Our garage customers rebuild car engines on the floor or on a bench, and turning the block over takes two people and a hoist. I want an engine rotating stand that one mechanic can use alone. It takes a drained engine of up to 300 kg by its bell-housing face, with the centre of mass up to 200 mm ahead of that face. The four M12 holes it bolts to lie anywhere from a 200 mm square to 380 x 160 mm. Mechanics get the centre of mass within 25 mm of the turning axis; someone careless will leave it 50 mm off, and nothing may break.

He turns it all the way round with at most 100 N of hand force at 25 mm off, half a turn in under a minute, and can let go at any angle. No more than 1 degree of rock. Parts of the engine reach 600 mm out from the axis, and the axis should sit 850 to 1,100 mm above the floor. The loaded stand gets pushed across flat concrete and must stay put when parked. It should catch the last litre of oil or coolant. Keep it within 1,000 x 850 mm of floor and 75 kg empty, so that two people can load it into a van.

We'll build about 1,000 a year and I need the factory cost under 450 euros. We're a steel fabrication shop with some machining. We have no foundry, and our gear hobber only feeds straight across. I'll pay for welding jigs but not for dedicated tooling.

**Design reasoning**

**What 300 kg does when it hangs off one face**

The engine weighs 2,940 N. With the head and its stand-offs, the centre of mass ends up 380 mm ahead of the post's centreline, so the stand carries 2,940 x 0.38 = 1,117 N m of tipping moment. Turning is a smaller problem: 25 mm off the axis gives 73.5 N m, and the careless 50 mm gives 147 N m. The first figure sets the hand force and the second sets strength.

**A base that stays under the engine**

A T-shaped base with one forward beam is the cheapest. At the engine's centre of mass, though, its support triangle is only about 95 mm wide to each side, and a careless engine uses 50 mm of that. It also puts a beam where the oil falls. I choose a U: two legs on a cross member, with support more than 210 mm to each side and room for a tray between.

Legs and cross member are 76.2 mm square tube in S355. On flat concrete a leg sees at most about 1.3 kN x 0.62 m = 800 N m, or 32 MPa with a 4 mm wall. A 6.35 mm wall would add 6 kg to the pair for nothing. The cross member does get 6.35 mm, because the legs twist it right at its open ends.

Four swivel casters rated 250 kg each are bought, with 100 mm wheels and a pedal that locks wheel and swivel together. With the front wheels trailing inward, the front pair takes 300 x 416/622 = 201 kg. At 50 mm off, one front caster carries about 130 kg with its share of the stand. If an uneven floor leaves one rear caster in the air, that rises to about 200 kg, which would overload a 150 kg caster by a third.

The casters' screws sit 60 mm apart across the tube, almost at its corners. So the pads are 12.7 mm thick with blind threads, and the tubes aren't drilled.

**One post, deep in the direction of the load**

The post is 88.9 x 50.8 x 4.76 mm tube with its long side fore and aft. The tipping moment and the weight give about 45 MPa. A gusset stands behind it, on the side that is pulled. The column bolts to the base with four M10 bolts on a 150 mm pitch. The rear ones each take about 2.6 kN (853 N m over 2 x 165 mm).

The axis is 960 mm up. That leaves 740 mm down to the tray's edges, against the 600 mm of swing.

**Turning it with one hand and letting go**

A plain head with a locking pin needs 73.5 N m at a bar. On a 0.5 m bar that is 147 N, and the engine swings as soon as the pin is out. A worm gear reduces the force and holds by itself.

The worm is single-start, module 2, with a 31 mm pitch diameter, and drives a 50-tooth wheel. Its lead angle is 3.7 degrees, so it locks above a friction of tan 3.7 x cos 20 = 0.061; greased steel on bronze has about 0.1. A two-start worm would halve the cranking, but needs 0.122 and would run back.

The tooth force is 73.5 / 0.0501 = 1,470 N. At a friction of 0.1 the worm needs 1,470 x 15.5 mm x tan 9.8 degrees = 3.9 N m, or 49 N on an 80 mm crank. At 0.16 it is 68 N. Half a turn takes 25 turns of the crank.

A wave spring presses a nylon washer between crank and housing and adds about 0.5 N m of drag, which is 6 N at the grip. If friction falls to 0.05, the engine drives the worm back with only 0.26 N m, and the drag still holds it. At 50 mm off it is 0.52 N m, which the drag may not hold; that takes the lock pin, which isn't in the model yet.

**Bearings that don't eat the hand force**

The two spindle bearings sit 111 mm apart, middle to middle. The overhang loads the rear one with 2,940 x 321/111 = 8.5 kN and the front one with 11.4 kN. Plain bushes on a 45 mm journal would add about 20 kN x 0.1 x 22.5 mm = 45 N m, and at the higher gear friction the hand force would pass 100 N. So I use taper rollers, 45 x 68 x 15. One nut on the spindle's tail pulls wheel, spacer, shim and rear cone towards the front collar, which sets the bearing play. The shim centres the wheel on the worm.

The spindle is C45. At the front bearing it sees 945 N m, or 106 MPa in the 45 mm journal. It is welded to the head plate, with preheat because of the carbon.

**A gearbox without a casting**

A cast housing means an outside foundry and a pattern, and the brief rules out dedicated tooling. A 175 mm length of 127 x 88.9 x 6.35 mm tube does the job. It has 114.3 mm inside for a wheel of 106.2 mm, and stock finned inserts close both ends. The worm's bearings sit in two turned caps over shims, so the side walls need plain bores in line and no bearing seats.

Our hobber can't cut a throated wheel, so the bronze wheel is a catalogue part and we cut the worm to suit it. The worm shaft is C45, hardened on the thread, ground on the bearing seats and polished on the flanks. At 147 N m the key presses the bronze hub with 9.8 kN over 3 x 31 mm, as the spindle's tail ends 5 mm inside the hub. That is 105 MPa, against a yield of about 140 MPa. Flank pressure at that load is estimated below 350 MPa, against about 425 allowed; this is still to be tested.

**Reaching every bolt pattern**

An arm that only swings reaches points on one circle. Here each arm swings and slides on its bolt, and the bolt slides in a radial slot of the 12.7 mm head plate. For a 200 mm square the bolt sits 100 to 113 mm from the stand-off; for 380 x 160 mm it can sit at 114 mm. The slot allows 36 to 150 mm.

The overhang pulls up to about 2.5 kN along one stand-off. On the full 150 mm lever that is 375 N m. The 38.1 x 19.05 mm arm, less its 13 mm slot, then sees about 250 MPa, so it is S355 too.

Friction holds the setting. Paint would creep in that joint, so head and arms are black zinc, while base, column, housing and crank are powder coated.

**Making 1,000 a year**

Tubes are sawn square and MIG welded in jigs. The legs' lower welds are ground flush where the rear caster pads cover them. Plates are laser cut, with small holes drilled and tapped afterwards. The sleeve's bearing seats are bored after welding, so that weld distortion doesn't reach them. The tray is folded from 1.52 mm sheet into a shallow V with welded ends, and its edges rest on the legs. Casters, bearings, seals, wheel, plugs, grip and fasteners are bought.

**Putting it together**

1. Weld base, column, head and arms; coat or plate them.
2. Fit casters and plugs, then bolt the column on.
3. Press in the spindle cups, lay in the front cone and press in its seal. Slide the spindle in from the front with the arms on it, and add rear cone, shim and spacer.
4. On the bench, shim the worm between its caps and lower the wheel through the open top of the housing.
5. Push the gearbox over the spindle's tail. Drive its four screws through holes in the rear wall, then fit key, washer and nut through the 66 mm hatch.
6. Grease, close up, fit the crank and lay in the tray.

**Check against the brief**

- 300 kg, 200 mm ahead of the face: met by calculation for the steel sections worked out above, with the arms highest at about 250 MPa. The head plate and the cross member's open ends still have to be worked out. The welds and the friction grip of the arm clamps are to be tested.
- 50 mm off without damage: met by calculation for the legs, casters and key. The head plate and the cross member's open ends still have to be worked out for this too, and the gear flanks are to be tested.
- Bolt patterns: met for patterns centred near the axis; the stand-off bores are 13.5 mm for M12. For patterns further off, the arms' reach and room must be laid out before release.
- Hand force: 55 to 74 N with the drag and before bearing friction, to be tested.
- Half a turn in a minute: met, 25 s at one crank turn a second.
- Full rotation: met. The arm bolts' tips pass 15 mm ahead of the sleeve, and 600 mm of swing clears the tray.
- Holding at any angle: to be tested with a run-in worm.
- Rock: met. 0.2 mm of backlash and 0.06 mm at the key add up to 0.46 degrees.
- Axis height: met, 960 mm.
- Rolling: met on flat concrete. A front caster carries about 130 kg of its 250, and at a rolling resistance of about 0.03 the push is 3,600 x 0.03 = 108 N.
- Parking: met by calculation against sliding. The loaded stand weighs about 3,600 N, so at a friction of 0.3 its four locked wheels hold 3,600 x 0.3 = 1,080 N, against perhaps 300 N from a man leaning on the engine. With free swivels the frame could still swing about its locked wheels on their 36 mm trail, so each pedal locks the swivel too. How firmly the pedals hold wheel and swivel is to be tested.
- One litre caught: met for volume, 1.3 litres up to the tray's low ends. Drips more than about 240 mm to the side of the axis miss it. A question to the buyer: may a loose pan lie beside each leg while the engine drains, outside the 850 mm of floor?
- Floor space: met, about 935 x 780 mm with casters and crank turned to their worst. The pedals of the casters we buy may reach up to 35 mm further than those drawn.
- 75 kg: estimated at 66 kg without the lock pin. That counts 1.1 kg for each caster; at 2 kg each it would be 70 kg. To be weighed with the pin.
- 450 euros: not costed. The tube housing, catalogue wheel and stock sections serve it, but the whole parts list has to be priced before I release the stand.

**Weak spots I accept, save where a change is named**

- A 300 kg engine hung more than about 35 mm off can need over 100 N at the grip, if the gear friction is high.
- No pin backs up the worm. If the gear lets go, an engine 50 mm off swings with 147 N m, so a lock pin between column and head plate must hold that while he works, once he has cranked the head to the nearest hole. Between holes the worm holds alone. The pin's size, its holes and its room behind the arm bolts have to be worked out.
- The tray won't hold a full sump.
- The sleeve's seats are bored from opposite ends, so they may be slightly out of line. Taper rollers bear only about 2 minutes of arc, or 0.06 mm over the 111 mm between them, so the boring set-up must keep the seats within that.
- The stand is not for running an engine.

The model below has no lock pin yet. I won't release the stand until it has one; the pans can wait for the buyer's answer.

design.py (build123d, millimetres) builds the pieces and their assembly, and ends with product, the parts list, where each made piece names the folder of its shop programs. Its other words: bodies: what moves as one, the first standing still; joins: how the copies of a body hold; joints: a tree, each at 0 in the pose drawn; after: joints that move first; holds_by: the pair that keeps a setting, or hand, or load; stops: copies that meet at the end of a range; couples: gears, screws, belts and cables; rolls: how it runs on the floor; order: each copy with the way it comes from, and how far; show: about six seconds of the product at work; comes_out: pulls right out; along: threaded on before the wire is fixed; prop: only held or worked on; carries: the load of its use; yearly: how many are made in a year; spec: the ratings, loads, sizes and flows of such a product; turn: leaves its place by turning. Part 1 of 2:

FILE: design.py
"""Geared engine stand, 300 kg. The spindle lies along x, and the crank faces -y."""
from math import acos, asin, atan, atan2, cos, degrees, dist, pi, radians, sin, sqrt, tan

from build123d import *


SHEET, PLATE_5, PLATE_10, PLATE_13 = 1.52, 4.76, 9.53, 12.7
UP = (Align.CENTER, Align.CENTER, Align.MIN)
DOWN = (Align.CENTER, Align.CENTER, Align.MAX)
FLIP = Rot(180, 0, 0)

# Casters: 100 mm, top plate with the 80 x 60 hole pattern; the pedal also locks the swivel, inside its head
CASTER_H, CASTER_D, TYRE_W, TRAIL = 130, 100, 35, 36
CASTER_PLATE, CASTER_HOLES = (105, 80, 4), (80, 60)
PEDAL_PIVOT, PEDAL_SWING = (65.2, 104), 10
PAD, PAD_TAP = (110, 76), 10  # blind threads: the screws sit almost at the tube's corners, beside the weld
CASTER_LOCK = (8.4, 15, 0.8)  # serrated washer under each screw, whose grip is too short to keep it tight

# Base
TUBE, TUBE_R = 76.2, 8
TUBE_WALL, CROSS_WALL = 4, 6.35  # the legs twist the cross member at its open ends
BASE_W, LEG_L, BRACKET_L = 634, 654, 47
LEG_Y = (BASE_W - TUBE) / 2
BASE_Z = CASTER_H + PLATE_13
BASE_TOP = BASE_Z + TUBE
FRONT_CASTER_X, REAR_CASTER_Y = -622, 245
FOOT, FOOT_PITCH = 180, 150
FOOT_Z = BASE_TOP + PLATE_10
PLUG_RIM = 3
PLUG_WALL, FIN_H, FIN_T, FIN_PITCH, FINS, FIN_GRIP = 2.5, 4, 1.2, 5, 3, 0.1

# Drip tray
TRAY_L, TRAY_X, TRAY_W, TRAY_FLANGE = 586, -388, 476, 22
TRAY_SIDE, TRAY_SLOPE, TRAY_LIP, TRAY_BEND_R = 34, 7, 18, 1.9
TRAY_FALL = TRAY_W / 2 * tan(radians(TRAY_SLOPE))
TRAY_CORNER, TRAY_HOLE, TRAY_HOLE_IN = 6, 4, (14, 9)

# Column
AXIS_Z = 960
POST, POST_R, SADDLE_DROP = (88.9, 50.8), 8, 36
POST_WALL = 4.76
POST_Z = FOOT_Z + PLATE_10
POST_L = AXIS_Z - SADDLE_DROP - POST_Z
GUSSET_H, GUSSET_TOP, GUSSET_HEEL = 146, 21, 48
SLEEVE_D, SLEEVE_X = 82.55, -76
SLEEVE_WALL, SLEEVE_BORE, SPIGOT_D, NIPPLE_X = 11.112, 62, 78, -8
JOURNAL, CUP_D, SPINDLE_T, SPINDLE_CUP_W = 45, 68, 15, 12  # taper roller bearings 32909, back to back
CUP_PRESS = 0.04  # P7
SEAT_D = CUP_D - CUP_PRESS
SEAL_W, SEAL_GAP = 8, 2
CONE_X = SLEEVE_X + SEAL_W + SEAL_GAP
FRONT_SEAT_L = SEAL_W + SEAL_GAP + SPINDLE_T
SLIP, CONE_SLIP, SPIGOT_PLAY = 0.05, 0.02, 0.15

# Worm gear, single start and right-handed: the worm is cut to suit a catalogue wheel
MODULE, TEETH, PRESSURE, FACE, BACKLASH = 2, 50, 20, 22, 0.2
WORM_D, WORM_L, WHEEL_L = 31, 40, 40
LEAD_ANGLE = degrees(asin(MODULE / WORM_D))
LEAD = pi * MODULE / cos(radians(LEAD_ANGLE))
WHEEL_D = TEETH * LEAD / pi
CENTRES = (WHEEL_D + WORM_D) / 2
WORM_TIP, WORM_ROOT = WORM_D + 2 * MODULE, WORM_D - 2.5 * MODULE
WHEEL_TIP, THROAT_R = WHEEL_D + 3 * MODULE, WORM_D / 2 - MODULE
GROOVE_FLOOR = LEAD / 2 - 2.5 * MODULE * tan(radians(PRESSURE))

# Gear housing
BOX, BOX_R, BOX_ABOVE, BOX_BELOW = (88.9, 127), 9.5, 60, 115
BOX_WALL = 6.35
BOX_FRONT = POST[0] / 2 + PLATE_10
BOX_X = BOX_FRONT + BOX[0] / 2
BOX_PAD, BOX_PAD_DROP, WELD_ROOM = (102, 72), 70, 10
BOX_SCREWS = [(p.position.X, p.position.Y - CENTRES) for p in GridLocations(82, 42, 2, 2)]  # a driver passes wheel and worm
ACCESS_D = 14
SPIGOT_L = BOX_WALL + 0.5  # the housing seats on its pad, clear of the sleeve's shoulder
HATCH_D = 66
COVER_D, COVER_PCD = 96, 80
LID_OVER, LID_RISE, LID_CROWN = 1.5, 9.5, 450
BEARING_BORE, BEARING_D, BEARING_T, CONE_W, CUP_W = 17, 40, 13.25, 12, 11  # taper roller bearings 30203, face to face
BEARING_SEAT = BEARING_BORE + 0.01  # k5
CAP_D, CAP_T, CAP_PCD = 70, 8, 56
CAP_SPIGOT, CAP_SPIGOT_L, CAP_RELIEF, CAP_RELIEF_L, CAP_HOLE = 46, 14, 34, 2, 17.5
CAP_SEAL_D, CAP_SEAL_W, LEAD_IN = 28, 7, 0.5
SHIM = 0.46  # the pack under each cap is picked at assembly to take the play out of the worm's bearings
CAP_Y = BOX[1] / 2 + SHIM
CUP_FLOOR = CUP_W + LEAD_IN - CAP_SPIGOT_L
BEARING_Y = CAP_Y + CUP_FLOOR - BEARING_T
CAP_SCREWS = [place.position for place in PolarLocations(CAP_PCD / 2, 3, 90)]
COVER_SCREWS = [place.position for place in PolarLocations(COVER_PCD / 2, 3, 90)]
SLEEVE_END = BOX_FRONT + BOX_WALL
SLEEVE_L = SLEEVE_END - SLEEVE_X

# Worm shaft, crank and grip
SHAFT_D, STUB_D, FLATS, SHAFT_TAP, CENTRE_D = 24, 16, 12, 16, 7.5
UNDERCUT_D, UNDERCUT_W = 16.4, 2
DRAG_T, WAVE_L, WAVE_FREE = 3, 3.5, 7  # a wave spring presses a nylon washer on the cap, and drags the crank with about 0.5 N m
CRANK_Y = CAP_Y + CAP_T + DRAG_T + WAVE_L
CRANK_R, CRANK_W, CRANK_BOSS, CRANK_EYE, CRANK_BLEND, CRANK_ANGLE = 80, 20, 32, 28, 20, -62
CRANK_PLAY = 0.3
SHAFT_NEAR, SHAFT_FAR = CRANK_Y + PLATE_10 - 1, BEARING_Y + CONE_W + 3
GROOVE_Z = LEAD * (CRANK_ANGLE - 90) / 360
GRIP_L, GRIP_BASE, GRIP_END, PIN_D, PIN_HEAD = 92, 46, 29, 12, 24

# Spindle and head
HEAD_X, COLLAR_D = -113, 55
NOSE_D, TAIL_D, HUB_D, NUT_D, NUT_PITCH, RELIEF_D, RELIEF_L = 40, 30, 55, 20, 2.5, 16.4, 5
KEY_W, KEY_H, KEY_L, KEY_SUNK = 8, 7, 36, 4  # DIN 6885 key
KEYWAY_W, KEYWAY_TO = KEY_W + 0.06, TAIL_D / 2 + KEY_H - KEY_SUNK + 0.3
WHEEL_SHIM = 1  # picked at assembly to centre the wheel's throat on the worm
WHEEL_BACK = BOX_X + FACE / 2
WHEEL_SPACER_BORE, WHEEL_SPACER_L = JOURNAL + 0.2, WHEEL_BACK - WHEEL_L - WHEEL_SHIM - SLEEVE_END
TAIL_X = WHEEL_BACK - WHEEL_L - 3  # the journal ends short of the hub, so that the nut sets the bearings' play
TAIL_END, SPINDLE_END = WHEEL_BACK - RELIEF_L, WHEEL_BACK + 31
NOSE_X = HEAD_X - PLATE_13 + 1
NOSE = [(NOSE_D - 2, NOSE_X), (NOSE_D, NOSE_X + 1), (NOSE_D, HEAD_X), (COLLAR_D, HEAD_X)]
HEAD_SIDE, HEAD_CORNER, HEAD_SLOT, SLOT_W, HEAD_ANGLE = 200, 15, (48, 108), 13, -15
ARM_W, ARM_T, ARM_SLOT = 38.1, 19.05, (36, 150)
STANDOFF_D, STANDOFF_BORE, STANDOFF_L, STANDOFF_X = 25.4, 13.5, 55, -115
SADDLE_D = STANDOFF_D + 0.3
ARM_X = HEAD_X - PLATE_13 - ARM_T
SPACER_T, ENGINE_BOLT_L, ENGINE_TAP = 10, 90, 24
ENGINE_X = STANDOFF_X - STANDOFF_L - SPACER_T

# The arms as set for this engine, which hangs within 25 of the axis: each bolt's radius in its slot, and each stand-off's (y, z) from the axis
ARM_BOLT_R = [88, 90, 75, 80]
STANDOFFS = [(150, 58), (82, 143), (-138, 93), (82, -142)]
ARM_BOLTS = [(r * cos(radians(HEAD_ANGLE + 90 * i)), r * sin(radians(HEAD_ANGLE + 90 * i))) for i, r in enumerate(ARM_BOLT_R)]
ARM_PLAY = [(18, -125, 38), (13, -64, 127), (26.5, -62, 129), (55, -178.5, 33)]  # slide inward and swing, until it meets the plate or an arm that is drawn out
CRANKSHAFT, ENGINE_ANGLE, BLOCK_L, BORE_PITCH = (-33, -5), 32, 378, 82


def box_tube(w, h, wall, r, length):
    with BuildPart() as tube:
        with BuildSketch():
            RectangleRounded(w, h, r)
            RectangleRounded(w - 2 * wall, h - 2 * wall, r - wall, mode=Mode.SUBTRACT)
        extrude(amount=length)
    return tube.part


def turned(profile):
    """A round piece about z, from its (diameter, z) corners."""
    with BuildPart() as piece:
        with BuildSketch(Plane.XZ):
            Polygon(*[(d / 2, z) for d, z in profile], align=None)
        revolve(axis=Axis.Z)
    return piece.part


def make_leg():
    return box_tube(TUBE, TUBE, TUBE_WALL, TUBE_R, LEG_L)


def make_cross_member():
    return box_tube(TUBE, TUBE, CROSS_WALL, TUBE_R, BASE_W)


def make_seat_bracket():
    return box_tube(TUBE, TUBE, TUBE_WALL, TUBE_R, BRACKET_L)


def make_caster_pad():
    with BuildPart() as pad:
        with BuildSketch():
            RectangleRounded(*PAD, 4)
        extrude(amount=PLATE_13)
        with GridLocations(*CASTER_HOLES, 2, 2):
            Cylinder(8 / 2, PAD_TAP, align=UP, mode=Mode.SUBTRACT)  # M8
    return pad.part


def make_seat_plate():
    with BuildPart() as plate:
        with BuildSketch():
            RectangleRounded(FOOT, FOOT, 4)
            with GridLocations(FOOT_PITCH, FOOT_PITCH, 2, 2):
                Circle(11 / 2, mode=Mode.SUBTRACT)
        extrude(amount=PLATE_10)
    return plate.part


def make_foot_plate():
    with BuildPart() as plate:
        add(make_seat_plate())
        Hole(12 / 2)  # vents the post for welding
    return plate.part


def tray_line():
    """The corners of the tray's middle surface, as (y, z) from the underside of its flanges."""
    half = [(TRAY_W / 2 + TRAY_FLANGE, SHEET / 2), (TRAY_W / 2, SHEET / 2), (TRAY_W / 2, -TRAY_SIDE)]
    return [(-y, z) for y, z in half] + [(0, -TRAY_SIDE - TRAY_FALL)] + half[::-1]


def make_tray():
    width = TRAY_W + 2 * TRAY_FLANGE
    with BuildPart() as tray:
        with BuildSketch(Plane.YZ):
            with BuildLine():
                FilletPolyline(*tray_line(), radius=TRAY_BEND_R + SHEET / 2)
            trace(line_width=SHEET)
        extrude(amount=TRAY_L / 2, both=True)
        fillet([e for e in tray.edges().filter_by(Axis.Z) if abs(e.center().Y) > width / 2 - 1], TRAY_CORNER)
        with Locations((TRAY_L / 2 - TRAY_HOLE_IN[0], 0)), GridLocations(0, width - 2 * TRAY_HOLE_IN[1], 1, 2):
            Hole(TRAY_HOLE / 2)  # to hang it by for coating
    return tray.part


def make_tray_end():
    side, low = (TRAY_W + SHEET) / 2, -TRAY_SIDE - SHEET / 2
    floor = [(-side, low), (0, low - TRAY_FALL), (side, low)]
    with BuildPart() as end:
        with BuildSketch():
            Polygon(*floor, *[(y, z + TRAY_LIP) for y, z in floor[::-1]], align=None)
        extrude(amount=SHEET)
    return end.part


def make_post():
    with BuildPart() as post:
        add(box_tube(*POST, POST_WALL, POST_R, POST_L))
        with Locations(Pos(0, 0, POST_L + SADDLE_DROP) * Rot(0, 90, 0)):
            Cylinder(SLEEVE_D / 2, POST[0], mode=Mode.SUBTRACT)
    return post.part


def make_gusset():
    reach, snipe = (FOOT - POST[0]) / 2, 6
    with BuildPart() as gusset:
        with BuildSketch():
            Polygon((snipe, 0), (reach, 0), (reach, GUSSET_HEEL), (GUSSET_TOP, GUSSET_H), (0, GUSSET_H), (0, snipe), align=None)
        extrude(amount=PLATE_10)
    return gusset.part


def make_housing_pad():
    with BuildPart() as pad:
        with BuildSketch():
            with Locations((0, -BOX_PAD_DROP)):
                RectangleRounded(*BOX_PAD, 4)
            Circle(SLEEVE_D / 2 + WELD_ROOM, mode=Mode.SUBTRACT)  # clears the fillet weld under the sleeve
            with Locations(BOX_SCREWS):
                Circle(8 / 2, mode=Mode.SUBTRACT)  # M8
        extrude(amount=PLATE_10)
    return pad.part


def make_sleeve():
    with BuildPart() as sleeve:
        Cylinder(SLEEVE_D / 2, SLEEVE_L - SPIGOT_L, align=UP)
        chamfer(sleeve.edges().sort_by(Axis.Z)[0], 1.5)
        Cylinder((SPIGOT_D - SPIGOT_PLAY) / 2, SLEEVE_L, align=UP)
        Hole(SLEEVE_BORE / 2)
        Cylinder(SEAT_D / 2, FRONT_SEAT_L, align=UP, mode=Mode.SUBTRACT)
        with Locations((0, 0, SLEEVE_L)):
            Hole(SEAT_D / 2, SPINDLE_T)
        chamfer([end.inner_wires()[0].edge() for end in (sleeve.faces().sort_by(Axis.Z)[i] for i in (0, -1))], 1)
        with Locations(Pos(0, 0, NIPPLE_X - SLEEVE_X) * Rot(0, 90, 0)):
            Cylinder(6 / 2, SLEEVE_D, align=UP, mode=Mode.SUBTRACT)  # M6 for the grease nipple
    return sleeve.part


def spindle_profile():
    """(diameter, x) from the collar to the threaded end; the chamfers lead it into seal, cones and wheel."""
    journal, tail, thread = JOURNAL - CONE_SLIP, TAIL_D - SLIP, TAIL_END + RELIEF_L
    return [(COLLAR_D, CONE_X - 2), (COLLAR_D - 1.5, CONE_X), (journal + 1, CONE_X), (journal, CONE_X + 0.5), (journal, TAIL_X - 1), (journal - 2, TAIL_X),
            (tail + 1.6, TAIL_X), (tail, TAIL_X + 0.8), (tail, TAIL_END - 2), (tail - 2, TAIL_END), (RELIEF_D, TAIL_END), (RELIEF_D, thread), (NUT_D, thread),
            (NUT_D, SPINDLE_END - 2), (NUT_D - 4, SPINDLE_END)]


def make_spindle():
    with BuildPart() as spindle:
        add(turned([(0, NOSE_X), *NOSE, *spindle_profile(), (0, SPINDLE_END)]))
        with BuildSketch(Plane.YZ.offset(TAIL_D / 2 - KEY_SUNK)):  # open keyway
            with Locations((0, WHEEL_BACK - KEY_L / 2)):
                SlotOverall(KEY_L + KEY_W, KEY_W, rotation=90)
        extrude(amount=KEY_H, mode=Mode.SUBTRACT)
    return spindle.part


def make_wheel_spacer():
    return make_washer(WHEEL_SPACER_BORE, HUB_D, WHEEL_SPACER_L)


def make_head_plate():
    with BuildPart() as plate:
        with BuildSketch():
            RectangleRounded(HEAD_SIDE, HEAD_SIDE, HEAD_CORNER, rotation=45)
            Circle(NOSE_D / 2 + 0.2, mode=Mode.SUBTRACT)
            with PolarLocations(sum(HEAD_SLOT) / 2, 4):
                SlotCenterToCenter(HEAD_SLOT[1] - HEAD_SLOT[0], SLOT_W, mode=Mode.SUBTRACT)
        extrude(amount=PLATE_13)
    return plate.part


def make_arm():
    with BuildPart() as arm:
        with BuildSketch():
            Rectangle(ARM_SLOT[1], ARM_W, align=(Align.MIN, Align.CENTER))
            with Locations((ARM_SLOT[1], 0)):
                Circle(ARM_W / 2)
            Circle(SADDLE_D / 2, mode=Mode.SUBTRACT)  # saddle for the stand-off
            with Locations((sum(ARM_SLOT) / 2, 0)):
                SlotCenterToCenter(ARM_SLOT[1] - ARM_SLOT[0], SLOT_W, mode=Mode.SUBTRACT)
        extrude(amount=ARM_T)
    return arm.part


def make_standoff():
    with BuildPart() as standoff:
        Cylinder(STANDOFF_D / 2, STANDOFF_L, align=UP)
        Hole(STANDOFF_BORE / 2)  # clears M12 engine bolts
    return standoff.part


def make_housing():
    """The spindle's axis is x."""
    with BuildPart() as housing:
        with Locations((0, 0, -BOX_BELOW)):
            add(box_tube(*BOX, BOX_WALL, BOX_R, BOX_ABOVE + BOX_BELOW))
        with BuildSketch(Plane.YZ):
            Circle(SPIGOT_D / 2)
            with Locations(BOX_SCREWS):
                Circle(9 / 2)
        extrude(amount=-BOX[0], mode=Mode.SUBTRACT)
        with BuildSketch(Plane.YZ):
            Circle(HATCH_D / 2)
            with Locations(COVER_SCREWS):
                Circle(5 / 2)  # M5
            with Locations(BOX_SCREWS):
                Circle(ACCESS_D / 2)
        extrude(amount=BOX[0], mode=Mode.SUBTRACT)
        with BuildSketch(Plane.XZ), Locations((0, -CENTRES)):
            Circle(CAP_SPIGOT / 2)
            with Locations(CAP_SCREWS):
                Circle(5 / 2)  # M5
        extrude(amount=BOX[1], both=True, mode=Mode.SUBTRACT)
        with BuildSketch(Plane.XZ):
            Circle(6 / 2)  # M6 for the grease nipple, which feeds the wheel's throat
        extrude(amount=-BOX[1], mode=Mode.SUBTRACT)
    return housing.part


def make_rear_cover():
    with BuildPart() as cover:
        with BuildSketch():
            Circle(COVER_D / 2)
            with Locations(COVER_SCREWS):
                Circle(5.5 / 2, mode=Mode.SUBTRACT)
        extrude(amount=PLATE_5)
    return cover.part


def cap_spigot():
    """(diameter, z) from the spigot's lead-in to the flange."""
    d = CAP_SPIGOT - SLIP
    return [(d - 2 * LEAD_IN, -CAP_SPIGOT_L), (d, 2 * LEAD_IN - CAP_SPIGOT_L), (d, 0), (CAP_D, 0)]


def cap_bore(sealed):
    """(diameter, z) from the mouth inward: the cup's seat, room for the cage, then the seal's seat or room for the shaft's end."""
    d, relief = BEARING_D - CUP_PRESS, CUP_FLOOR + CAP_RELIEF_L
    seat = [(d + 2 * LEAD_IN, -CAP_SPIGOT_L), (d, LEAD_IN - CAP_SPIGOT_L), (d, CUP_FLOOR), (CAP_RELIEF, CUP_FLOOR)]
    if sealed:
        return [*seat, (CAP_RELIEF, relief), (CAP_SEAL_D + 2 * LEAD_IN, relief), (CAP_SEAL_D, relief + LEAD_IN), (CAP_SEAL_D, relief + CAP_SEAL_W), (CAP_HOLE, relief + CAP_SEAL_W)]
    return [*seat, (CAP_RELIEF, relief + 2), (0, relief + 2)]


def make_bearing_cap(sealed=True):
    """The face that bears on the shim is at z = 0."""
    bore = cap_bore(sealed)
    with BuildPart() as cap:
        add(turned([*bore[::-1], *cap_spigot(), (CAP_D, CAP_T - 0.5), (CAP_D - 1, CAP_T), (bore[-1][0], CAP_T)]))
        with Locations((0, 0, CAP_T)), Locations(CAP_SCREWS):
            CounterSinkHole(5.5 / 2, 11.2 / 2, counter_sink_angle=90)
    return cap.part


def make_blind_cap():
    return make_bearing_cap(sealed=False)


def make_shim():
    with BuildPart() as shim:
        with BuildSketch():
            Circle(CAP_D / 2)
            Circle(CAP_SPIGOT / 2 + 0.3, mode=Mode.SUBTRACT)
            with Locations(CAP_SCREWS):
                Circle(5.5 / 2, mode=Mode.SUBTRACT)
        extrude(amount=SHIM)
    return shim.part


def shaft_profile(end, stock=0):
    """One half of the worm shaft as (diameter, z), from the worm to its end, with stock for grinding on the seat."""
    seat, past = BEARING_SEAT + stock, BEARING_Y + CONE_W
    return [(WORM_TIP, WORM_L / 2 - 3), (SHAFT_D, WORM_L / 2), (SHAFT_D, BEARING_Y), (seat, BEARING_Y), (seat, past), (STUB_D, past + 1.5),
            (STUB_D, end - 0.5), (STUB_D - 1, end)]


def make_worm_shaft():
    """The middle of the worm is at z = 0, and the crank's end toward +z."""
    far = [(d, -z) for d, z in shaft_profile(SHAFT_FAR)[::-1]]
    inner, outer = WORM_ROOT / 2, WORM_TIP / 2 + 0.3
    mouth = GROOVE_FLOOR / 2 + (outer - inner) * tan(radians(PRESSURE))
    with BuildPart() as groove:
        with BuildSketch(Plane.XZ):
            Polygon((inner, -GROOVE_FLOOR / 2), (outer, -mouth), (outer, mouth), (inner, GROOVE_FLOOR / 2), align=None)
        sweep(path=Edge.make_helix(LEAD, LEAD, WORM_D / 2), is_frenet=True)
    with BuildPart() as shaft:
        add(turned([(0, -SHAFT_FAR), *far, *shaft_profile(SHAFT_NEAR), (0, SHAFT_NEAR)]))
        for turn in range(-4, 5):
            with Locations((0, 0, GROOVE_Z + turn * LEAD)):
                add(groove, mode=Mode.SUBTRACT)
        with Locations((0, 0, BEARING_Y), (0, 0, -BEARING_Y - UNDERCUT_W)):
            add(make_washer(UNDERCUT_D, SHAFT_D, UNDERCUT_W), mode=Mode.SUBTRACT)  # run-out for the grinding wheel
        with Locations((0, 0, CRANK_Y)), GridLocations(0, FLATS + STUB_D, 1, 2):
            Box(STUB_D, STUB_D, PLATE_10, align=UP, mode=Mode.SUBTRACT)
        with Locations((0, 0, SHAFT_NEAR)):
            CounterSinkHole(6 / 2, CENTRE_D / 2, SHAFT_TAP, counter_sink_angle=60)  # M6, with a seat for the grinder's centre
            Hole(5 / 2, SHAFT_TAP + 4)
    return shaft.part

def make_crank():
    with BuildSketch() as hole:
        Circle((STUB_D + CRANK_PLAY) / 2)
        Rectangle(2 * STUB_D, FLATS + CRANK_PLAY, mode=Mode.INTERSECT)
    with BuildPart() as crank:
        with BuildSketch() as outline:
            Circle(CRANK_BOSS / 2)
            Rectangle(CRANK_R, CRANK_W, align=(Align.MIN, Align.CENTER))
            with Locations((CRANK_R, 0)):
                Circle(CRANK_EYE / 2)
            fillet([v for v in outline.vertices() if abs(v.Y) > 1], CRANK_BLEND)
            with Locations((CRANK_R, 0)):
                Circle(10 / 2, mode=Mode.SUBTRACT)  # M10
            add(hole.sketch, mode=Mode.SUBTRACT)
        extrude(amount=PLATE_10)
    return crank.part


# Bought parts
def make_washer(bore, outside, thickness):
    with BuildPart() as washer:
        Cylinder(outside / 2, thickness, align=UP)
        Hole(bore / 2)
    return washer.part


def throat(z):
    """How far the teeth rise round the worm, at z from the wheel's middle."""
    return WORM_TIP / 2 - sqrt((WORM_TIP / 2) ** 2 - z ** 2)


def flank(r, rise):
    """The point at radius r on the involute flank of the first tooth space."""
    alpha = atan(tan(radians(PRESSURE)) / cos(radians(LEAD_ANGLE)))
    roll = acos(WHEEL_D / 2 * cos(alpha) / r)
    angle = (LEAD / 2 + BACKLASH - 2 * rise * tan(alpha)) / WHEEL_D - tan(alpha) + alpha + tan(roll) - roll
    return r * cos(angle), r * sin(angle)


def make_worm_wheel():
    """The middle of the teeth is at z = 0. Tips and roots are hollowed round the worm, which they touch along a line."""
    front = FACE / 2 - WHEEL_L
    with BuildPart() as space:
        for z in [i * (FACE + 1) / 6 for i in range(-3, 4)]:
            with BuildSketch(Plane.XY.offset(z).rotated((0, 0, degrees(z * tan(radians(LEAD_ANGLE)) / (WHEEL_D / 2))))):
                with BuildLine():
                    side = ThreePointArc(*[flank(WHEEL_D / 2 + throat(z) + k * MODULE, throat(z)) for k in (-1.25, 0, 1.4)])
                    mirror(side, Plane.XZ)
                    for end in (side @ 0, side @ 1):
                        Line(end, (end.X, -end.Y))
                make_face()
        loft()
    with BuildPart() as wheel:
        add(turned([(TAIL_D + 2, front), (TAIL_D, front + 1), (TAIL_D, FACE / 2), (WHEEL_TIP, FACE / 2), (WHEEL_TIP, -FACE / 2), (HUB_D, -FACE / 2), (HUB_D, front)]))
        Torus(CENTRES, THROAT_R, mode=Mode.SUBTRACT)
        Box(KEYWAY_TO, KEYWAY_W, 2 * WHEEL_L, align=(Align.MIN, Align.CENTER, Align.CENTER), mode=Mode.SUBTRACT)
        with PolarLocations(0, TEETH, 180 / TEETH):
            add(space, mode=Mode.SUBTRACT)
    return wheel.part


def make_taper_bearing(bore, outside, overall, cone_w, cup_w):
    """The cone with its rollers, and the cup; the cone's back face is at z = 0."""
    rib, large, small, face = 0.6 * bore + 0.4 * outside, outside - 3, outside - 8, overall - cup_w
    cone = turned([(bore + 2, 0), (rib, 0), (large - 0.2, face), (small - 0.2, overall - 0.2), (rib, cone_w - 0.5), (bore, cone_w - 0.5), (bore, 1)])
    return cone, turned([(large, face), (outside, face), (outside, overall), (small, overall)])


def make_seal(shaft, outside, width):
    # A lip seal with its back at z = 0
    lip = shaft - 0.2
    return turned([(shaft + 1, 0), (outside + 0.1, 0), (outside + 0.1, width), (outside - 3, width), (outside - 3, 2), (shaft + 4, 2), (shaft + 4, width - 1),
                   (shaft + 2, width - 1), (lip, width - 2), (lip, width - 2.5)])


def plug_skirt(w, h, wall, r):
    # Soft fins, 2 a side over the nominal bore when free and drawn as they bend to it, take up the tube's tolerance and hook in it
    w, h, r = w - 2 * wall, h - 2 * wall, r - wall
    with BuildPart() as skirt:
        with BuildSketch():
            RectangleRounded(w - 2 * FIN_H, h - 2 * FIN_H, 5)
        extrude(amount=-FINS * FIN_PITCH)
        with BuildSketch(*[Plane.XY.offset(-i * FIN_PITCH) for i in range(1, FINS + 1)]):
            RectangleRounded(w + 2 * FIN_GRIP, h + 2 * FIN_GRIP, r + FIN_GRIP)
        extrude(amount=FIN_T)
        with BuildSketch():
            RectangleRounded(w - 2 * (FIN_H + PLUG_WALL), h - 2 * (FIN_H + PLUG_WALL), 5 - PLUG_WALL)
        extrude(amount=-FINS * FIN_PITCH, mode=Mode.SUBTRACT)
    return skirt.part


def make_tube_plug(wall=TUBE_WALL):
    with BuildPart() as plug:
        with BuildSketch():
            RectangleRounded(TUBE - 0.4, TUBE - 0.4, TUBE_R)
        extrude(amount=PLUG_RIM)
        fillet(plug.edges().group_by(Axis.Z)[-1], 1)
        add(plug_skirt(TUBE, TUBE, wall, TUBE_R))
    return plug.part


def make_housing_cap():
    with BuildPart() as cap:
        with BuildSketch():
            RectangleRounded(BOX[0] + 2 * LID_OVER, BOX[1] + 2 * LID_OVER, BOX_R + LID_OVER)
        extrude(amount=LID_RISE + 1)
        with Locations(Pos(0, 0, LID_RISE - LID_CROWN) * Rot(90, 0, 0)):
            Sphere(LID_CROWN, mode=Mode.INTERSECT)
        add(plug_skirt(*BOX, BOX_WALL, BOX_R))
    return cap.part


def make_access_plug():
    d, barb = ACCESS_D - 0.1, -BOX_WALL - 0.1
    return turned([(0, 1), (d + 2, 1), (d + 3, 0), (d, 0), (d, barb), (d + 0.8, barb), (d - 1, barb - 2.5), (d - 2, barb - 2.5), (d - 2, 0), (0, 0)])


def make_grip():
    bore = PIN_D + 0.3
    return turned([(bore, 0), (GRIP_BASE, 0), (GRIP_BASE, 4), (GRIP_END, GRIP_L - 2), (GRIP_END - 3, GRIP_L), (bore, GRIP_L)])


def hexagon(flats, height):
    with BuildPart() as head:
        with BuildSketch():
            RegularPolygon(flats / 2, 6, major_radius=False)
        extrude(amount=height)
        add(turned([(0, 0), (1.2 * flats, 0), (1.2 * flats, height - flats / 14), (0.95 * flats, height), (0, height)]), mode=Mode.INTERSECT)
    return head.part


def make_bolt(d, length, flats, height):
    with BuildPart() as bolt:
        add(hexagon(flats, height))
        Cylinder(d / 2, length, align=DOWN)
    return bolt.part


def make_nut(d, flats, height, collar=0):
    with BuildPart() as nut:
        add(hexagon(flats, height))
        Cylinder(0.47 * flats, height + collar, align=UP)
        Hole(d / 2)
    return nut.part


def make_screw(d, length, head, key):
    """A socket screw; head lists its (diameter, z) corners from the shank upward."""
    top = head[-1][1]
    with BuildPart() as screw:
        add(turned([(0, -length), (d, -length), *head, (0, top)]))
        with BuildSketch(Plane.XY.offset(top)):
            RegularPolygon(key / 2, 6, major_radius=False)
        extrude(amount=-0.6 * key, mode=Mode.SUBTRACT)
    return screw.part


def make_key():
    with BuildPart() as key:
        Box(KEY_H, KEY_W, KEY_L, align=(Align.MIN, Align.CENTER, Align.MAX))
    return key.part


def make_nipple():
    with BuildPart() as nipple:
        add(make_bolt(6, 5.5, 7, 3))
        add(turned([(0, 3), (4.5, 3), (4.5, 6), (6.5, 7.5), (6.5, 8.5), (4, 10.5), (0, 10.5)]))
    return nipple.part


def make_caster_plate():
    with BuildPart() as plate:
        with BuildSketch(Plane.XY.offset(CASTER_H)):
            RectangleRounded(*CASTER_PLATE[:2], 6)
            with GridLocations(*CASTER_HOLES, 2, 2):
                Circle(8.8 / 2, mode=Mode.SUBTRACT)
        extrude(amount=-CASTER_PLATE[2])
        with Locations((0, 0, CASTER_H)):
            Cylinder(28, 11, align=DOWN)
    return plate.part


def make_caster_fork():
    top, gap, axle = CASTER_H - 11, TYRE_W + 4, (TRAIL, CASTER_D / 2)
    with BuildPart() as fork:
        with BuildSketch(Plane.XZ) as cheek:
            Polygon((-24, top - 3), (-20, 97), (29, 34.5), (52, 44.5), (37, 81.5), (36, 98), (72, 98), (72, 108.5), (27, 108.5), (24, top - 3), align=None)
            fillet(cheek.vertices().filter_by_position(Axis.Y, 0, 97.5), 10)
        extrude(amount=gap / 2 + 3, both=True)
        with Locations((0, 0, top - 6)):
            Box(200, gap, top, align=DOWN, mode=Mode.SUBTRACT)
            Cylinder(31, 6, align=UP)
        with Locations(Plane.XZ):
            with Locations(axle):
                Cylinder(6, gap + 6)
            with Locations(PEDAL_PIVOT):
                Cylinder(2.5, gap + 9)
        for side in (1, -1):
            with Locations(Pos(axle[0], side * (gap / 2 + 3), axle[1]) * Rot(-90 * side, 0, 0)):
                add(hexagon(13, 5))
    return fork.part


def make_caster_wheel():
    with BuildPart() as wheel:
        Cylinder(40, TYRE_W - 6)
        Cylinder(12, TYRE_W + 3.6)
        Hole(6.05)
    return wheel.part


def make_caster_tyre():
    with BuildPart() as tyre:
        Cylinder(CASTER_D / 2, TYRE_W)
        fillet(tyre.edges().filter_by(GeomType.CIRCLE), 6)
        Hole(40)
    return tyre.part


def make_caster_pedal():
    """Its pivot is the y axis."""
    with BuildPart() as pedal:
        with BuildSketch(Plane.XZ):
            Polygon((-8, 12), (-8, -3), (9, -5), (11, -18.5), (17, -18.5), (14, 6), (32, 7), (41, 16), (39, 18), (31, 10), align=None)
            with Locations((14, -18.5)):
                Circle(3)
            Circle(2.6, mode=Mode.SUBTRACT)
        extrude(amount=TYRE_W / 2 + 1.8, both=True)
    return pedal.part


def make_engine():
    # The work: a four-cylinder block with crankshaft, timing case and flywheel
    rear = Plane.XY.move(Pos(*CRANKSHAFT) * Rot(0, 0, ENGINE_ANGLE))
    bores = [-BLOCK_L / 2 + (i - 1.5) * BORE_PITCH for i in range(4)]
    with BuildPart() as engine:
        with BuildSketch(rear) as block:
            side = [(-100, 96), (-88, 96), (-84, 88), (-10, 104), (60, 98), (105, 64), (215, 68), (220, 82), (240, 82)]
            Polygon(*side[::-1], *[(u, -v) for u, v in side], align=None)
        extrude(amount=-BLOCK_L)
        for z in [b + BORE_PITCH / 2 for b in bores[:3]] + [10 - BLOCK_L]:  # ribs
            with BuildSketch(rear.offset(z)):
                Polygon((-90, -94), (0, -110), (235, -78), (235, 78), (0, 110), (-90, 94), align=None)
            extrude(amount=5, both=True)
        with BuildSketch(rear) as case:
            Polygon((-100, -104), (24, -180), (110, -115), (240, -82), (245, 130), (215, 185), (150, 175), (90, 125), (-40, 150), (-100, 110), align=None)
            fillet(case.vertices(), 20)
        with BuildSketch(), Locations(STANDOFFS):
            Circle(20)
        extrude(amount=-32)
        with BuildSketch(rear), Locations((185, 118)):
            Circle(58)
        extrude(amount=-75)
        with BuildSketch(rear.offset(-BLOCK_L)), Locations((228, 84)):  # lifting eye
            SlotOverall(90, 44, rotation=50)
            Circle(9, mode=Mode.SUBTRACT)
        extrude(amount=-20)
        with BuildSketch(Plane(rear.origin, rear.y_dir, rear.x_dir)), Locations([(0, z) for z in bores]):
            Circle(36)
        extrude(amount=250, mode=Mode.SUBTRACT)
        with BuildSketch(Plane(rear.from_local_coords((70, 0)), rear.y_dir, rear.x_dir)):  # water jacket
            with Locations((0, -BLOCK_L / 2 - 10)):
                RectangleRounded(118, BLOCK_L - 40, 20)
            with Locations([(0, z) for z in bores]):
                Circle(42, mode=Mode.SUBTRACT)
        extrude(amount=180, mode=Mode.SUBTRACT)
        with Locations(rear.offset(-6)), Locations((185, 118)):
            Cylinder(50, 75, align=DOWN, mode=Mode.SUBTRACT)  # pump chamber
        for i, z in enumerate(bores):
            with Locations(rear.offset(z)):
                with Locations((-30, 0)):
                    Box(160, 152, BORE_PITCH - 16, mode=Mode.SUBTRACT)
                with Locations((0, 30 if i in (0, 3) else -30)):
                    Cylinder(24, 40)  # crank pin
                with Locations((0, 0, -26), (0, 0, 26)):
                    Cylinder(62, 18)  # webs
        with Locations(rear.offset(-BLOCK_L / 2)), Locations((-100, 0)):
            Box(50, 152, 4 * BORE_PITCH - 16, mode=Mode.SUBTRACT)
        with BuildSketch(Plane(rear.from_local_coords((-100, 0)), rear.y_dir, rear.x_dir)), Locations((0, -BLOCK_L / 2)), GridLocations(172, BORE_PITCH, 2, 5):
            Circle(4)
        extrude(amount=10, mode=Mode.SUBTRACT)
        with Locations(rear):
            Cylinder(45, 5, align=UP)
        with BuildSketch(rear.offset(5)):  # flywheel with its ring gear
            Circle(117)
            with PolarLocations(118, 72):
                Rectangle(7, 5)
        extrude(amount=12)
        with Locations(STANDOFFS):
            Hole(12 / 2, ENGINE_TAP)  # M12
    return engine.part


def on_axis(x, y=0, z=0):
    """A place beside the spindle's axis, with its z along +x."""
    return Pos(x, y, AXIS_Z + z) * Plane.YZ.location


def copies(name, *numbers):
    """Copies' names: 1 to n, or from m to n."""
    first, last = numbers if len(numbers) == 2 else (1, *numbers)
    return [f"{name}-{i}" for i in range(first, last + 1)]


CASTERS = [(FRONT_CASTER_X, -LEG_Y, 0), (FRONT_CASTER_X, LEG_Y, 0), (0, -REAR_CASTER_Y, 90), (0, REAR_CASTER_Y, 90)]
WORM = Pos(BOX_X, 0, AXIS_Z - CENTRES) * Plane.XZ.location
CRANK = WORM * Rot(0, 0, CRANK_ANGLE)
GRIP = CRANK * Pos(CRANK_R, 0, CRANK_Y + PLATE_10)

if __name__ == "__main__":
    leg, bracket, pad, plug, cross_plug, tray_end = make_leg(), make_seat_bracket(), make_caster_pad(), make_tube_plug(), make_tube_plug(CROSS_WALL), make_tray_end()
    lid, access_plug, shim, arm, standoff = make_housing_cap(), make_access_plug(), make_shim(), make_arm(), make_standoff()
    caster_plate, fork, wheel, tyre, pedal = make_caster_plate(), make_caster_fork(), make_caster_wheel(), make_caster_tyre(), make_caster_pedal()
    washer_10, washer_12, thick_washer = make_washer(10.5, 20, 2), make_washer(13, 24, 2.5), make_washer(13, 30, 6)
    spring_8, spring_12, serrated_8 = make_washer(8.1, 12.7, 2), make_washer(12.2, 21.1, 2.5), make_washer(*CASTER_LOCK)
    caster_screw, foot_bolt, arm_bolt, engine_bolt = make_bolt(8, 12, 13, 5.3), make_bolt(10, 40, 16, 6.4), make_bolt(12, 60, 18, 7.5), make_bolt(12, ENGINE_BOLT_L, 18, 7.5)
    foot_nut, arm_nut, spacer, nipple = make_nut(10, 16, 8.4, 3), make_nut(12, 18, 10.8), make_washer(13, 22, SPACER_T), make_nipple()
    housing_screw = make_screw(8, 20, [(8, 0), (13, 0), (13, 8)], 6)
    cap_screw = make_screw(5, 16, [(5, -3.1), (11.2, 0)], 3)
    cover_screw = make_screw(5, 10, [(5, 0), (9.5, 0), (9.5, 0.4), (7.6, 1.9), (4, 2.75)], 3)
    crank_screw = make_screw(6, 12, [(6, 0), (10.5, 0), (10.5, 0.5), (8.4, 2.3), (5, 3.3)], 4)
    grip_pin = make_screw(10, 16, [(10, 0), (PIN_D, 0), (PIN_D, GRIP_L + 0.5), (PIN_HEAD, GRIP_L + 0.5), (PIN_HEAD, GRIP_L + 3), (PIN_HEAD - 5, GRIP_L + 5)], 5)
    inner_ring, outer_ring = make_taper_bearing(BEARING_BORE, BEARING_D, BEARING_T, CONE_W, CUP_W)
    cone, cup = make_taper_bearing(JOURNAL, CUP_D, SPINDLE_T, SPINDLE_T, SPINDLE_CUP_W)

    middle = Pos(0, 0, BASE_Z + TUBE / 2)
    legs = [middle * Pos(-TUBE / 2, y) * Rot(0, -90, 0) for y in (-LEG_Y, LEG_Y)]
    brackets = [middle * Rot(0, a, 0) * Pos(0, 0, TUBE / 2) for a in (-90, 90)]
    tube_ends = [p * Pos(0, 0, LEG_L) for p in legs] + [p * Pos(0, 0, BRACKET_L) for p in brackets]
    mounts = [Pos(x, y) * Rot(0, 0, a) for x, y, a in CASTERS]
    axles = [Pos(x + TRAIL, y, CASTER_D / 2) * Plane.XZ.location for x, y, _ in CASTERS]
    caster_holes = [m * h * Pos(0, 0, CASTER_H - CASTER_PLATE[2]) * FLIP for m in mounts for h in GridLocations(*CASTER_HOLES, 2, 2)]
    foot_holes = list(GridLocations(FOOT_PITCH, FOOT_PITCH, 2, 2))
    tray = Pos(TRAY_X, 0, BASE_TOP)
    sides = [WORM, WORM * Rot(0, 180, 0)]
    journals = [on_axis(CONE_X), on_axis(SLEEVE_END) * FLIP]
    cover = on_axis(BOX_FRONT + BOX[0])
    keyed = Rot(0, 0, 90)

    assembly = Compound(children=[
        middle * Rot(90, 0, 0) * Pos(0, 0, -BASE_W / 2) * make_cross_member(),  # Cross member-1
        *[p * leg for p in legs],  # Leg
        *[p * bracket for p in brackets],  # Seat bracket
        Pos(0, 0, BASE_TOP) * make_seat_plate(),  # Seat plate-1
        *[m * Pos(0, 0, CASTER_H) * pad for m in mounts],  # Caster pad
        *[p * plug for p in tube_ends],  # Tube plug
        *[middle * Rot(a, 0, 0) * Pos(0, 0, BASE_W / 2) * cross_plug for a in (90, -90)],  # Cross plug
        *[m * caster_plate for m in mounts],  # Caster plate
        *[Pos(x, y) * fork for x, y, _ in CASTERS],  # Caster fork
        *[p * wheel for p in axles],  # Caster wheel
        *[p * tyre for p in axles],  # Caster tyre
        *[Pos(x + PEDAL_PIVOT[0], y, PEDAL_PIVOT[1]) * pedal for x, y, _ in CASTERS],  # Caster pedal
        *[p * serrated_8 for p in caster_holes],  # Caster lock washer
        *[p * Pos(0, 0, CASTER_LOCK[2]) * caster_screw for p in caster_holes],  # Caster screw
        tray * make_tray(),  # Tray-1
        *[tray * Rot(0, 0, a) * Plane.YZ.offset(TRAY_L / 2).location * tray_end for a in (0, 180)],  # Tray end
        Pos(0, 0, FOOT_Z) * make_foot_plate(),  # Foot plate-1
        Pos(0, 0, POST_Z) * make_post(),  # Post-1
        Pos(POST[0] / 2, PLATE_10 / 2, POST_Z) * Plane.XZ.location * make_gusset(),  # Gusset-1
        on_axis(SLEEVE_X) * make_sleeve(),  # Sleeve-1
        on_axis(POST[0] / 2) * make_housing_pad(),  # Housing pad-1
        *[h * Pos(0, 0, z) * washer_10 for z in (POST_Z, BASE_TOP - 2) for h in foot_holes],  # Foot washer
        *[h * Pos(0, 0, POST_Z + 2) * foot_bolt for h in foot_holes],  # Foot bolt
        *[h * Pos(0, 0, BASE_TOP - 2) * FLIP * foot_nut for h in foot_holes],  # Foot nut
        *[p * cup for p in journals],  # Spindle cup
        *[p * cone for p in journals],  # Spindle cone
        on_axis(SLEEVE_X) * make_seal(COLLAR_D, CUP_D, SEAL_W),  # Spindle seal-1
        Pos(NIPPLE_X, SLEEVE_D / 2, AXIS_Z) * Rot(-90, 0, 0) * nipple,  # Grease nipple-1
        Pos(BOX_X, BOX[1] / 2, AXIS_Z) * Rot(-90, 0, 0) * nipple,  # Grease nipple-2
        Pos(BOX_X, 0, AXIS_Z) * make_housing(),  # Housing-1
        *[on_axis(BOX_FRONT + BOX_WALL, *p) * spring_8 for p in BOX_SCREWS],  # Housing washer
        *[on_axis(BOX_FRONT + BOX_WALL + 2, *p) * housing_screw for p in BOX_SCREWS],  # Housing screw
        *[cover * Pos(*p) * access_plug for p in BOX_SCREWS],  # Access plug
        Pos(BOX_X, 0, AXIS_Z + BOX_ABOVE) * lid,  # Housing cap-1
        Pos(BOX_X, 0, AXIS_Z - BOX_BELOW) * FLIP * lid,  # Housing cap-2
        cover * make_rear_cover(),  # Rear cover-1
        *[cover * Pos(p.X, p.Y, PLATE_5) * cover_screw for p in COVER_SCREWS],  # Cover screw
        *[s * Pos(0, 0, BOX[1] / 2) * shim for s in sides],  # Shim
        sides[0] * Pos(0, 0, CAP_Y) * make_bearing_cap(),  # Bearing cap-1
        sides[1] * Pos(0, 0, CAP_Y) * make_blind_cap(),  # Blind cap-1
        *[s * Pos(p.X, p.Y, CAP_Y + CAP_T) * cap_screw for s in sides for p in CAP_SCREWS],  # Cap screw
        *[s * Pos(0, 0, BEARING_Y) * outer_ring for s in sides],  # Outer ring
        *[s * Pos(0, 0, BEARING_Y) * inner_ring for s in sides],  # Inner ring
        WORM * Pos(0, 0, CAP_Y + CUP_FLOOR + CAP_RELIEF_L + CAP_SEAL_W) * FLIP * make_seal(STUB_D, CAP_SEAL_D, CAP_SEAL_W),  # Worm seal-1
        WORM * Pos(0, 0, CAP_Y + CAP_T) * make_washer(17, 30, DRAG_T),  # Drag washer-1
        WORM * Pos(0, 0, CRANK_Y - WAVE_L) * make_washer(17, 28, WAVE_L),  # Wave spring-1
        CRANK * make_worm_shaft(),  # Worm shaft-1
        CRANK * Pos(0, 0, CRANK_Y) * make_crank(),  # Crank-1
        CRANK * Pos(0, 0, CRANK_Y + PLATE_10) * make_washer(6.4, 18, 1.6),  # Crank washer-1
        CRANK * Pos(0, 0, CRANK_Y + PLATE_10 + 1.6) * make_washer(6.1, 11.8, 1.6),  # Crank lock washer-1
        CRANK * Pos(0, 0, CRANK_Y + PLATE_10 + 3.2) * crank_screw,  # Crank screw-1
        GRIP * grip_pin,  # Grip pin-1
        GRIP * Pos(0, 0, -PLATE_10) * FLIP * make_nut(10, 16, 5),  # Grip nut-1
        GRIP * Pos(0, 0, 0.25) * make_grip(),  # Grip-1
        on_axis(0) * keyed * make_spindle(),  # Spindle-1
        on_axis(SLEEVE_END) * make_washer(JOURNAL + 0.1, HUB_D, WHEEL_SHIM),  # Wheel shim-1
        on_axis(SLEEVE_END + WHEEL_SHIM) * make_wheel_spacer(),  # Wheel spacer-1
        on_axis(BOX_X) * keyed * make_worm_wheel(),  # Worm wheel-1
        on_axis(WHEEL_BACK) * keyed * Pos(TAIL_D / 2 - KEY_SUNK, 0) * make_key(),  # Key-1
        on_axis(WHEEL_BACK) * make_washer(21, 37, 3),  # Spindle washer-1
        on_axis(WHEEL_BACK + 3) * make_nut(NUT_D, 30, 18, 6),  # Spindle nut-1
        on_axis(HEAD_X - PLATE_13) * Rot(0, 0, HEAD_ANGLE) * make_head_plate(),  # Head plate-1
        *[on_axis(ARM_X, *s) * Rot(0, 0, degrees(atan2(b[1] - s[1], b[0] - s[0]))) * arm for s, b in zip(STANDOFFS, ARM_BOLTS)],  # Arm

        *[on_axis(STANDOFF_X - STANDOFF_L, *s) * standoff for s in STANDOFFS],  # Stand-off
        *[on_axis(ARM_X - 6, *b) * thick_washer for b in ARM_BOLTS],  # Arm washer
        *[on_axis(ARM_X - 6, *b) * FLIP * arm_bolt for b in ARM_BOLTS],  # Arm bolt
        *[on_axis(HEAD_X, *b) * washer_12 for b in ARM_BOLTS],  # Plate washer
        *[on_axis(HEAD_X + 2.5, *b) * spring_12 for b in ARM_BOLTS],  # Arm lock washer
        *[on_axis(HEAD_X + 5, *b) * arm_nut for b in ARM_BOLTS],  # Arm nut
        *[on_axis(STANDOFF_X, *s) * thick_washer for s in STANDOFFS],  # Engine washer
        *[on_axis(STANDOFF_X + 6, *s) * engine_bolt for s in STANDOFFS],  # Engine bolt
        *[on_axis(ENGINE_X, *s) * spacer for s in STANDOFFS],  # Engine spacer
        on_axis(ENGINE_X) * make_engine(),  # Engine-1
    ])


def made(name, material, finish, **more):
    return {name: {"folder": name.lower().replace(" ", "_").replace("-", ""), "material": material, "finish": finish, **more}}


def thread(d, pitch, start, end, male=True):
    return {"male": male, "d": d, "pitch": pitch, "from": start, "to": end}


def put(names, way, travel):
    return {"put": [names] if isinstance(names, str) else names, "from": way, "travel": travel}


S235, S355, BLUE, BLACK = "mild steel S235", "structural steel S355", "#0450d8 paint", "blackened steel"
CASTER, HANDLE = "swivel caster 100 mm, polyurethane tyre, pedal locks wheel and swivel, 250 kg", "revolving handle, conical, 97 long, with M10 stud"
TAPER_17, TAPER_45 = "taper roller bearing 30203, 17 x 40 x 13.25", "taper roller bearing 32909, 45 x 68 x 15"
STEEL, BLACK_PE = {"material": "steel", "finish": "steel"}, {"material": "LDPE", "finish": "black plastic"}
NBR = {"material": "rubber NBR", "finish": "black rubber"}
X, Y, Z, NX, NY, NZ = [1, 0, 0], [0, 1, 0], [0, 0, 1], [-1, 0, 0], [0, -1, 0], [0, 0, -1]
FOUR = range(1, 5)
UNSCREWED, HOISTED = 11 * 360, 150
DRAWN_OUT = {f"arm {i}.slide": ARM_SLOT[1] - dist(s, b) for i, s, b in zip(FOUR, STANDOFFS, ARM_BOLTS)}

product = {
    "name": "Geared engine stand, 300 kg",
    "yearly": 1000,
    "pieces": {
        **made("Cross member", S355, BLUE), **made("Leg", S355, BLUE), **made("Seat bracket", S355, BLUE),
        **made("Seat plate", S355, BLUE), **made("Caster pad", S355, BLUE),
        **made("Tray", "steel DC01", BLUE), **made("Tray end", "steel DC01", BLUE),
        **made("Foot plate", S355, BLUE), **made("Post", S355, BLUE), **made("Gusset", S355, BLUE),
        **made("Sleeve", S355, BLUE), **made("Housing pad", S355, BLUE),
        **made("Housing", S355, BLUE), **made("Rear cover", S235, BLUE), **made("Shim", "steel DC01", "steel"),
        **made("Bearing cap", "free-cutting steel 11SMnPb30", "zinc steel"), **made("Blind cap", "free-cutting steel 11SMnPb30", "zinc steel"),
        **made("Worm shaft", "steel C45", "steel"), **made("Wheel spacer", "free-cutting steel 11SMnPb30", "steel"), **made("Crank", S355, BLUE),
        # Head and arms are zinc plated and passivated black: they slide on each other, and then hold by friction, metal on metal
        **made("Spindle", "steel C45", BLACK), **made("Head plate", S355, BLACK), **made("Arm", S355, BLACK), **made("Stand-off", S355, BLACK),
        "Tube plug": {"bought": "finned tube insert, 76.2 square, for walls of 3 to 5", **BLACK_PE},
        "Cross plug": {"bought": "finned tube insert, 76.2 square, for walls of 5 to 8", **BLACK_PE},
        "Housing cap": {"bought": "finned tube insert, domed, 127 x 88.9, for walls of 5 to 8", **BLACK_PE},
        "Access plug": {"bought": "blanking plug for a 14 mm hole", "material": "LDPE", "finish": "#0450d8 plastic"},
        "Caster plate": {"bought": CASTER, "material": "steel", "finish": "zinc steel"},
        "Caster fork": {"bought": CASTER, "material": "steel", "finish": "zinc steel"},
        "Caster pedal": {"bought": CASTER, "material": "steel", "finish": "zinc steel", "grams": 50},
        "Caster wheel": {"bought": CASTER, "material": "PA6", "finish": "black plastic"},
        "Caster tyre": {"bought": CASTER, "material": "rubber PU", "finish": "#1a3080 rubber"},
        "Caster screw": {"bought": "ISO4017 M8x12"},
        "Caster lock washer": {"bought": "serrated lock washer DIN 6798 A M8", "material": "steel", "finish": "zinc steel"},
        "Foot bolt": {"bought": "ISO4017 M10x40"}, "Foot washer": {"bought": "ISO7089 M10"}, "Foot nut": {"bought": "ISO7040 M10"},
        "Grease nipple": {"bought": "grease nipple DIN 71412 A M6x1", "material": "steel", "finish": "zinc steel", "threads": [thread(6, 1, [0, 0, 0], [0, 0, -5.5])]},
        "Housing screw": {"bought": "ISO4762 M8x20"},
        "Housing washer": {"bought": "spring lock washer DIN 7980 M8", "material": "steel", "finish": "zinc steel"},
        "Cover screw": {"bought": "ISO7380 M5x10"}, "Cap screw": {"bought": "ISO10642 M5x16", "finish": "zinc steel"},  # both with thread-locking patches
        "Outer ring": {"bought": TAPER_17, **STEEL}, "Inner ring": {"bought": TAPER_17, **STEEL},
        "Spindle cup": {"bought": TAPER_45, **STEEL}, "Spindle cone": {"bought": TAPER_45, **STEEL},
        "Worm seal": {"bought": "shaft seal DIN 3760 A 16x28x7", **NBR}, "Spindle seal": {"bought": "shaft seal DIN 3760 A 55x68x8", **NBR},
        "Drag washer": {"bought": "NYLON M16"}, "Wave spring": {"bought": f"wave spring 17 x 28, free length {WAVE_FREE}, 200 N at {WAVE_L}", "material": "spring steel", "finish": "blackened steel"},
        "Crank screw": {"bought": "ISO7380 M6x12", "finish": "zinc steel"},
        "Crank washer": {"bought": "large washer ISO 7093 M6", "material": "steel", "finish": "zinc steel"},
        "Crank lock washer": {"bought": "spring lock washer DIN 127 M6", "material": "steel", "finish": "zinc steel"},
        "Grip": {"bought": HANDLE, "material": "PP", "finish": "black plastic"},
        "Grip pin": {"bought": HANDLE, "material": "steel", "finish": "zinc steel", "threads": [thread(10, 1.5, [0, 0, 0], [0, 0, -16])]},
        "Grip nut": {"bought": "ISO4035 M10"},
        "Worm wheel": {"bought": "throated worm wheel, bronze CuSn12, module 2, 50 teeth, for a right-hand worm of 31, bore 30 with keyway",
                       "material": "phosphor bronze", "finish": "bronze"},
        "Wheel shim": {"bought": "shim ring DIN 988 45x55x1", **STEEL},
        "Key": {"bought": "parallel key DIN 6885 B 8x7x36", "material": "steel C45", "finish": "steel"},
        "Spindle washer": {"bought": "ISO7089 M20"}, "Spindle nut": {"bought": "ISO7040 M20"},
        "Arm bolt": {"bought": "ISO4017 M12x60"}, "Plate washer": {"bought": "ISO7089 M12"}, "Arm nut": {"bought": "ISO4032 M12"},
        "Arm washer": {"bought": "thick washer DIN 7349 M12", "material": "steel", "finish": "zinc steel"},
        "Arm lock washer": {"bought": "spring lock washer DIN 127 M12", "material": "steel", "finish": "zinc steel"},
        "Engine bolt": {"bought": "ISO4017 M12x90"},  # class 10.9
        "Engine washer": {"bought": "thick washer DIN 7349 M12", "material": "steel", "finish": "zinc steel"},
        "Engine spacer": {"bought": "round spacer for M12, 13 x 22 x 10", "material": "steel", "finish": "zinc steel"},
        "Engine": {"bought": "car engine block", "prop": True, "material": "cast iron", "finish": "#7d705c paint", "grams": 60000,
                   "threads": [thread(12, 1.75, [*s, 0], [*s, -ENGINE_TAP], male=False) for s in STANDOFFS]},
    },
    "bodies": {
        "frame": ["Cross member-1"],
        "crank": ["Worm shaft-1", *copies("Inner ring", 2), "Wave spring-1", "Crank-1", "Crank washer-1", "Crank lock washer-1", "Crank screw-1", "Grip pin-1", "Grip nut-1"],
        "grip": ["Grip-1"],
        "head": ["Spindle-1", *copies("Spindle cone", 2), "Wheel shim-1", "Wheel spacer-1", "Worm wheel-1", "Key-1", "Spindle washer-1", "Spindle nut-1", "Head plate-1"],
        **{f"clamp {i}": [f"{n}-{i}" for n in ("Arm washer", "Arm bolt", "Plate washer", "Arm lock washer", "Arm nut")] for i in FOUR},
        **{f"arm {i}": [f"{n}-{i}" for n in ("Arm", "Stand-off", "Engine washer", "Engine spacer")] for i in FOUR},
        "engine": ["Engine-1"],
        **{f"bolt {i}": [f"Engine bolt-{i}"] for i in FOUR},
        **{f"fork {i}": [f"Caster fork-{i}"] for i in FOUR},
        **{f"wheel {i}": [f"Caster wheel-{i}", f"Caster tyre-{i}"] for i in FOUR},
        **{f"pedal {i}": [f"Caster pedal-{i}"] for i in FOUR},
    },
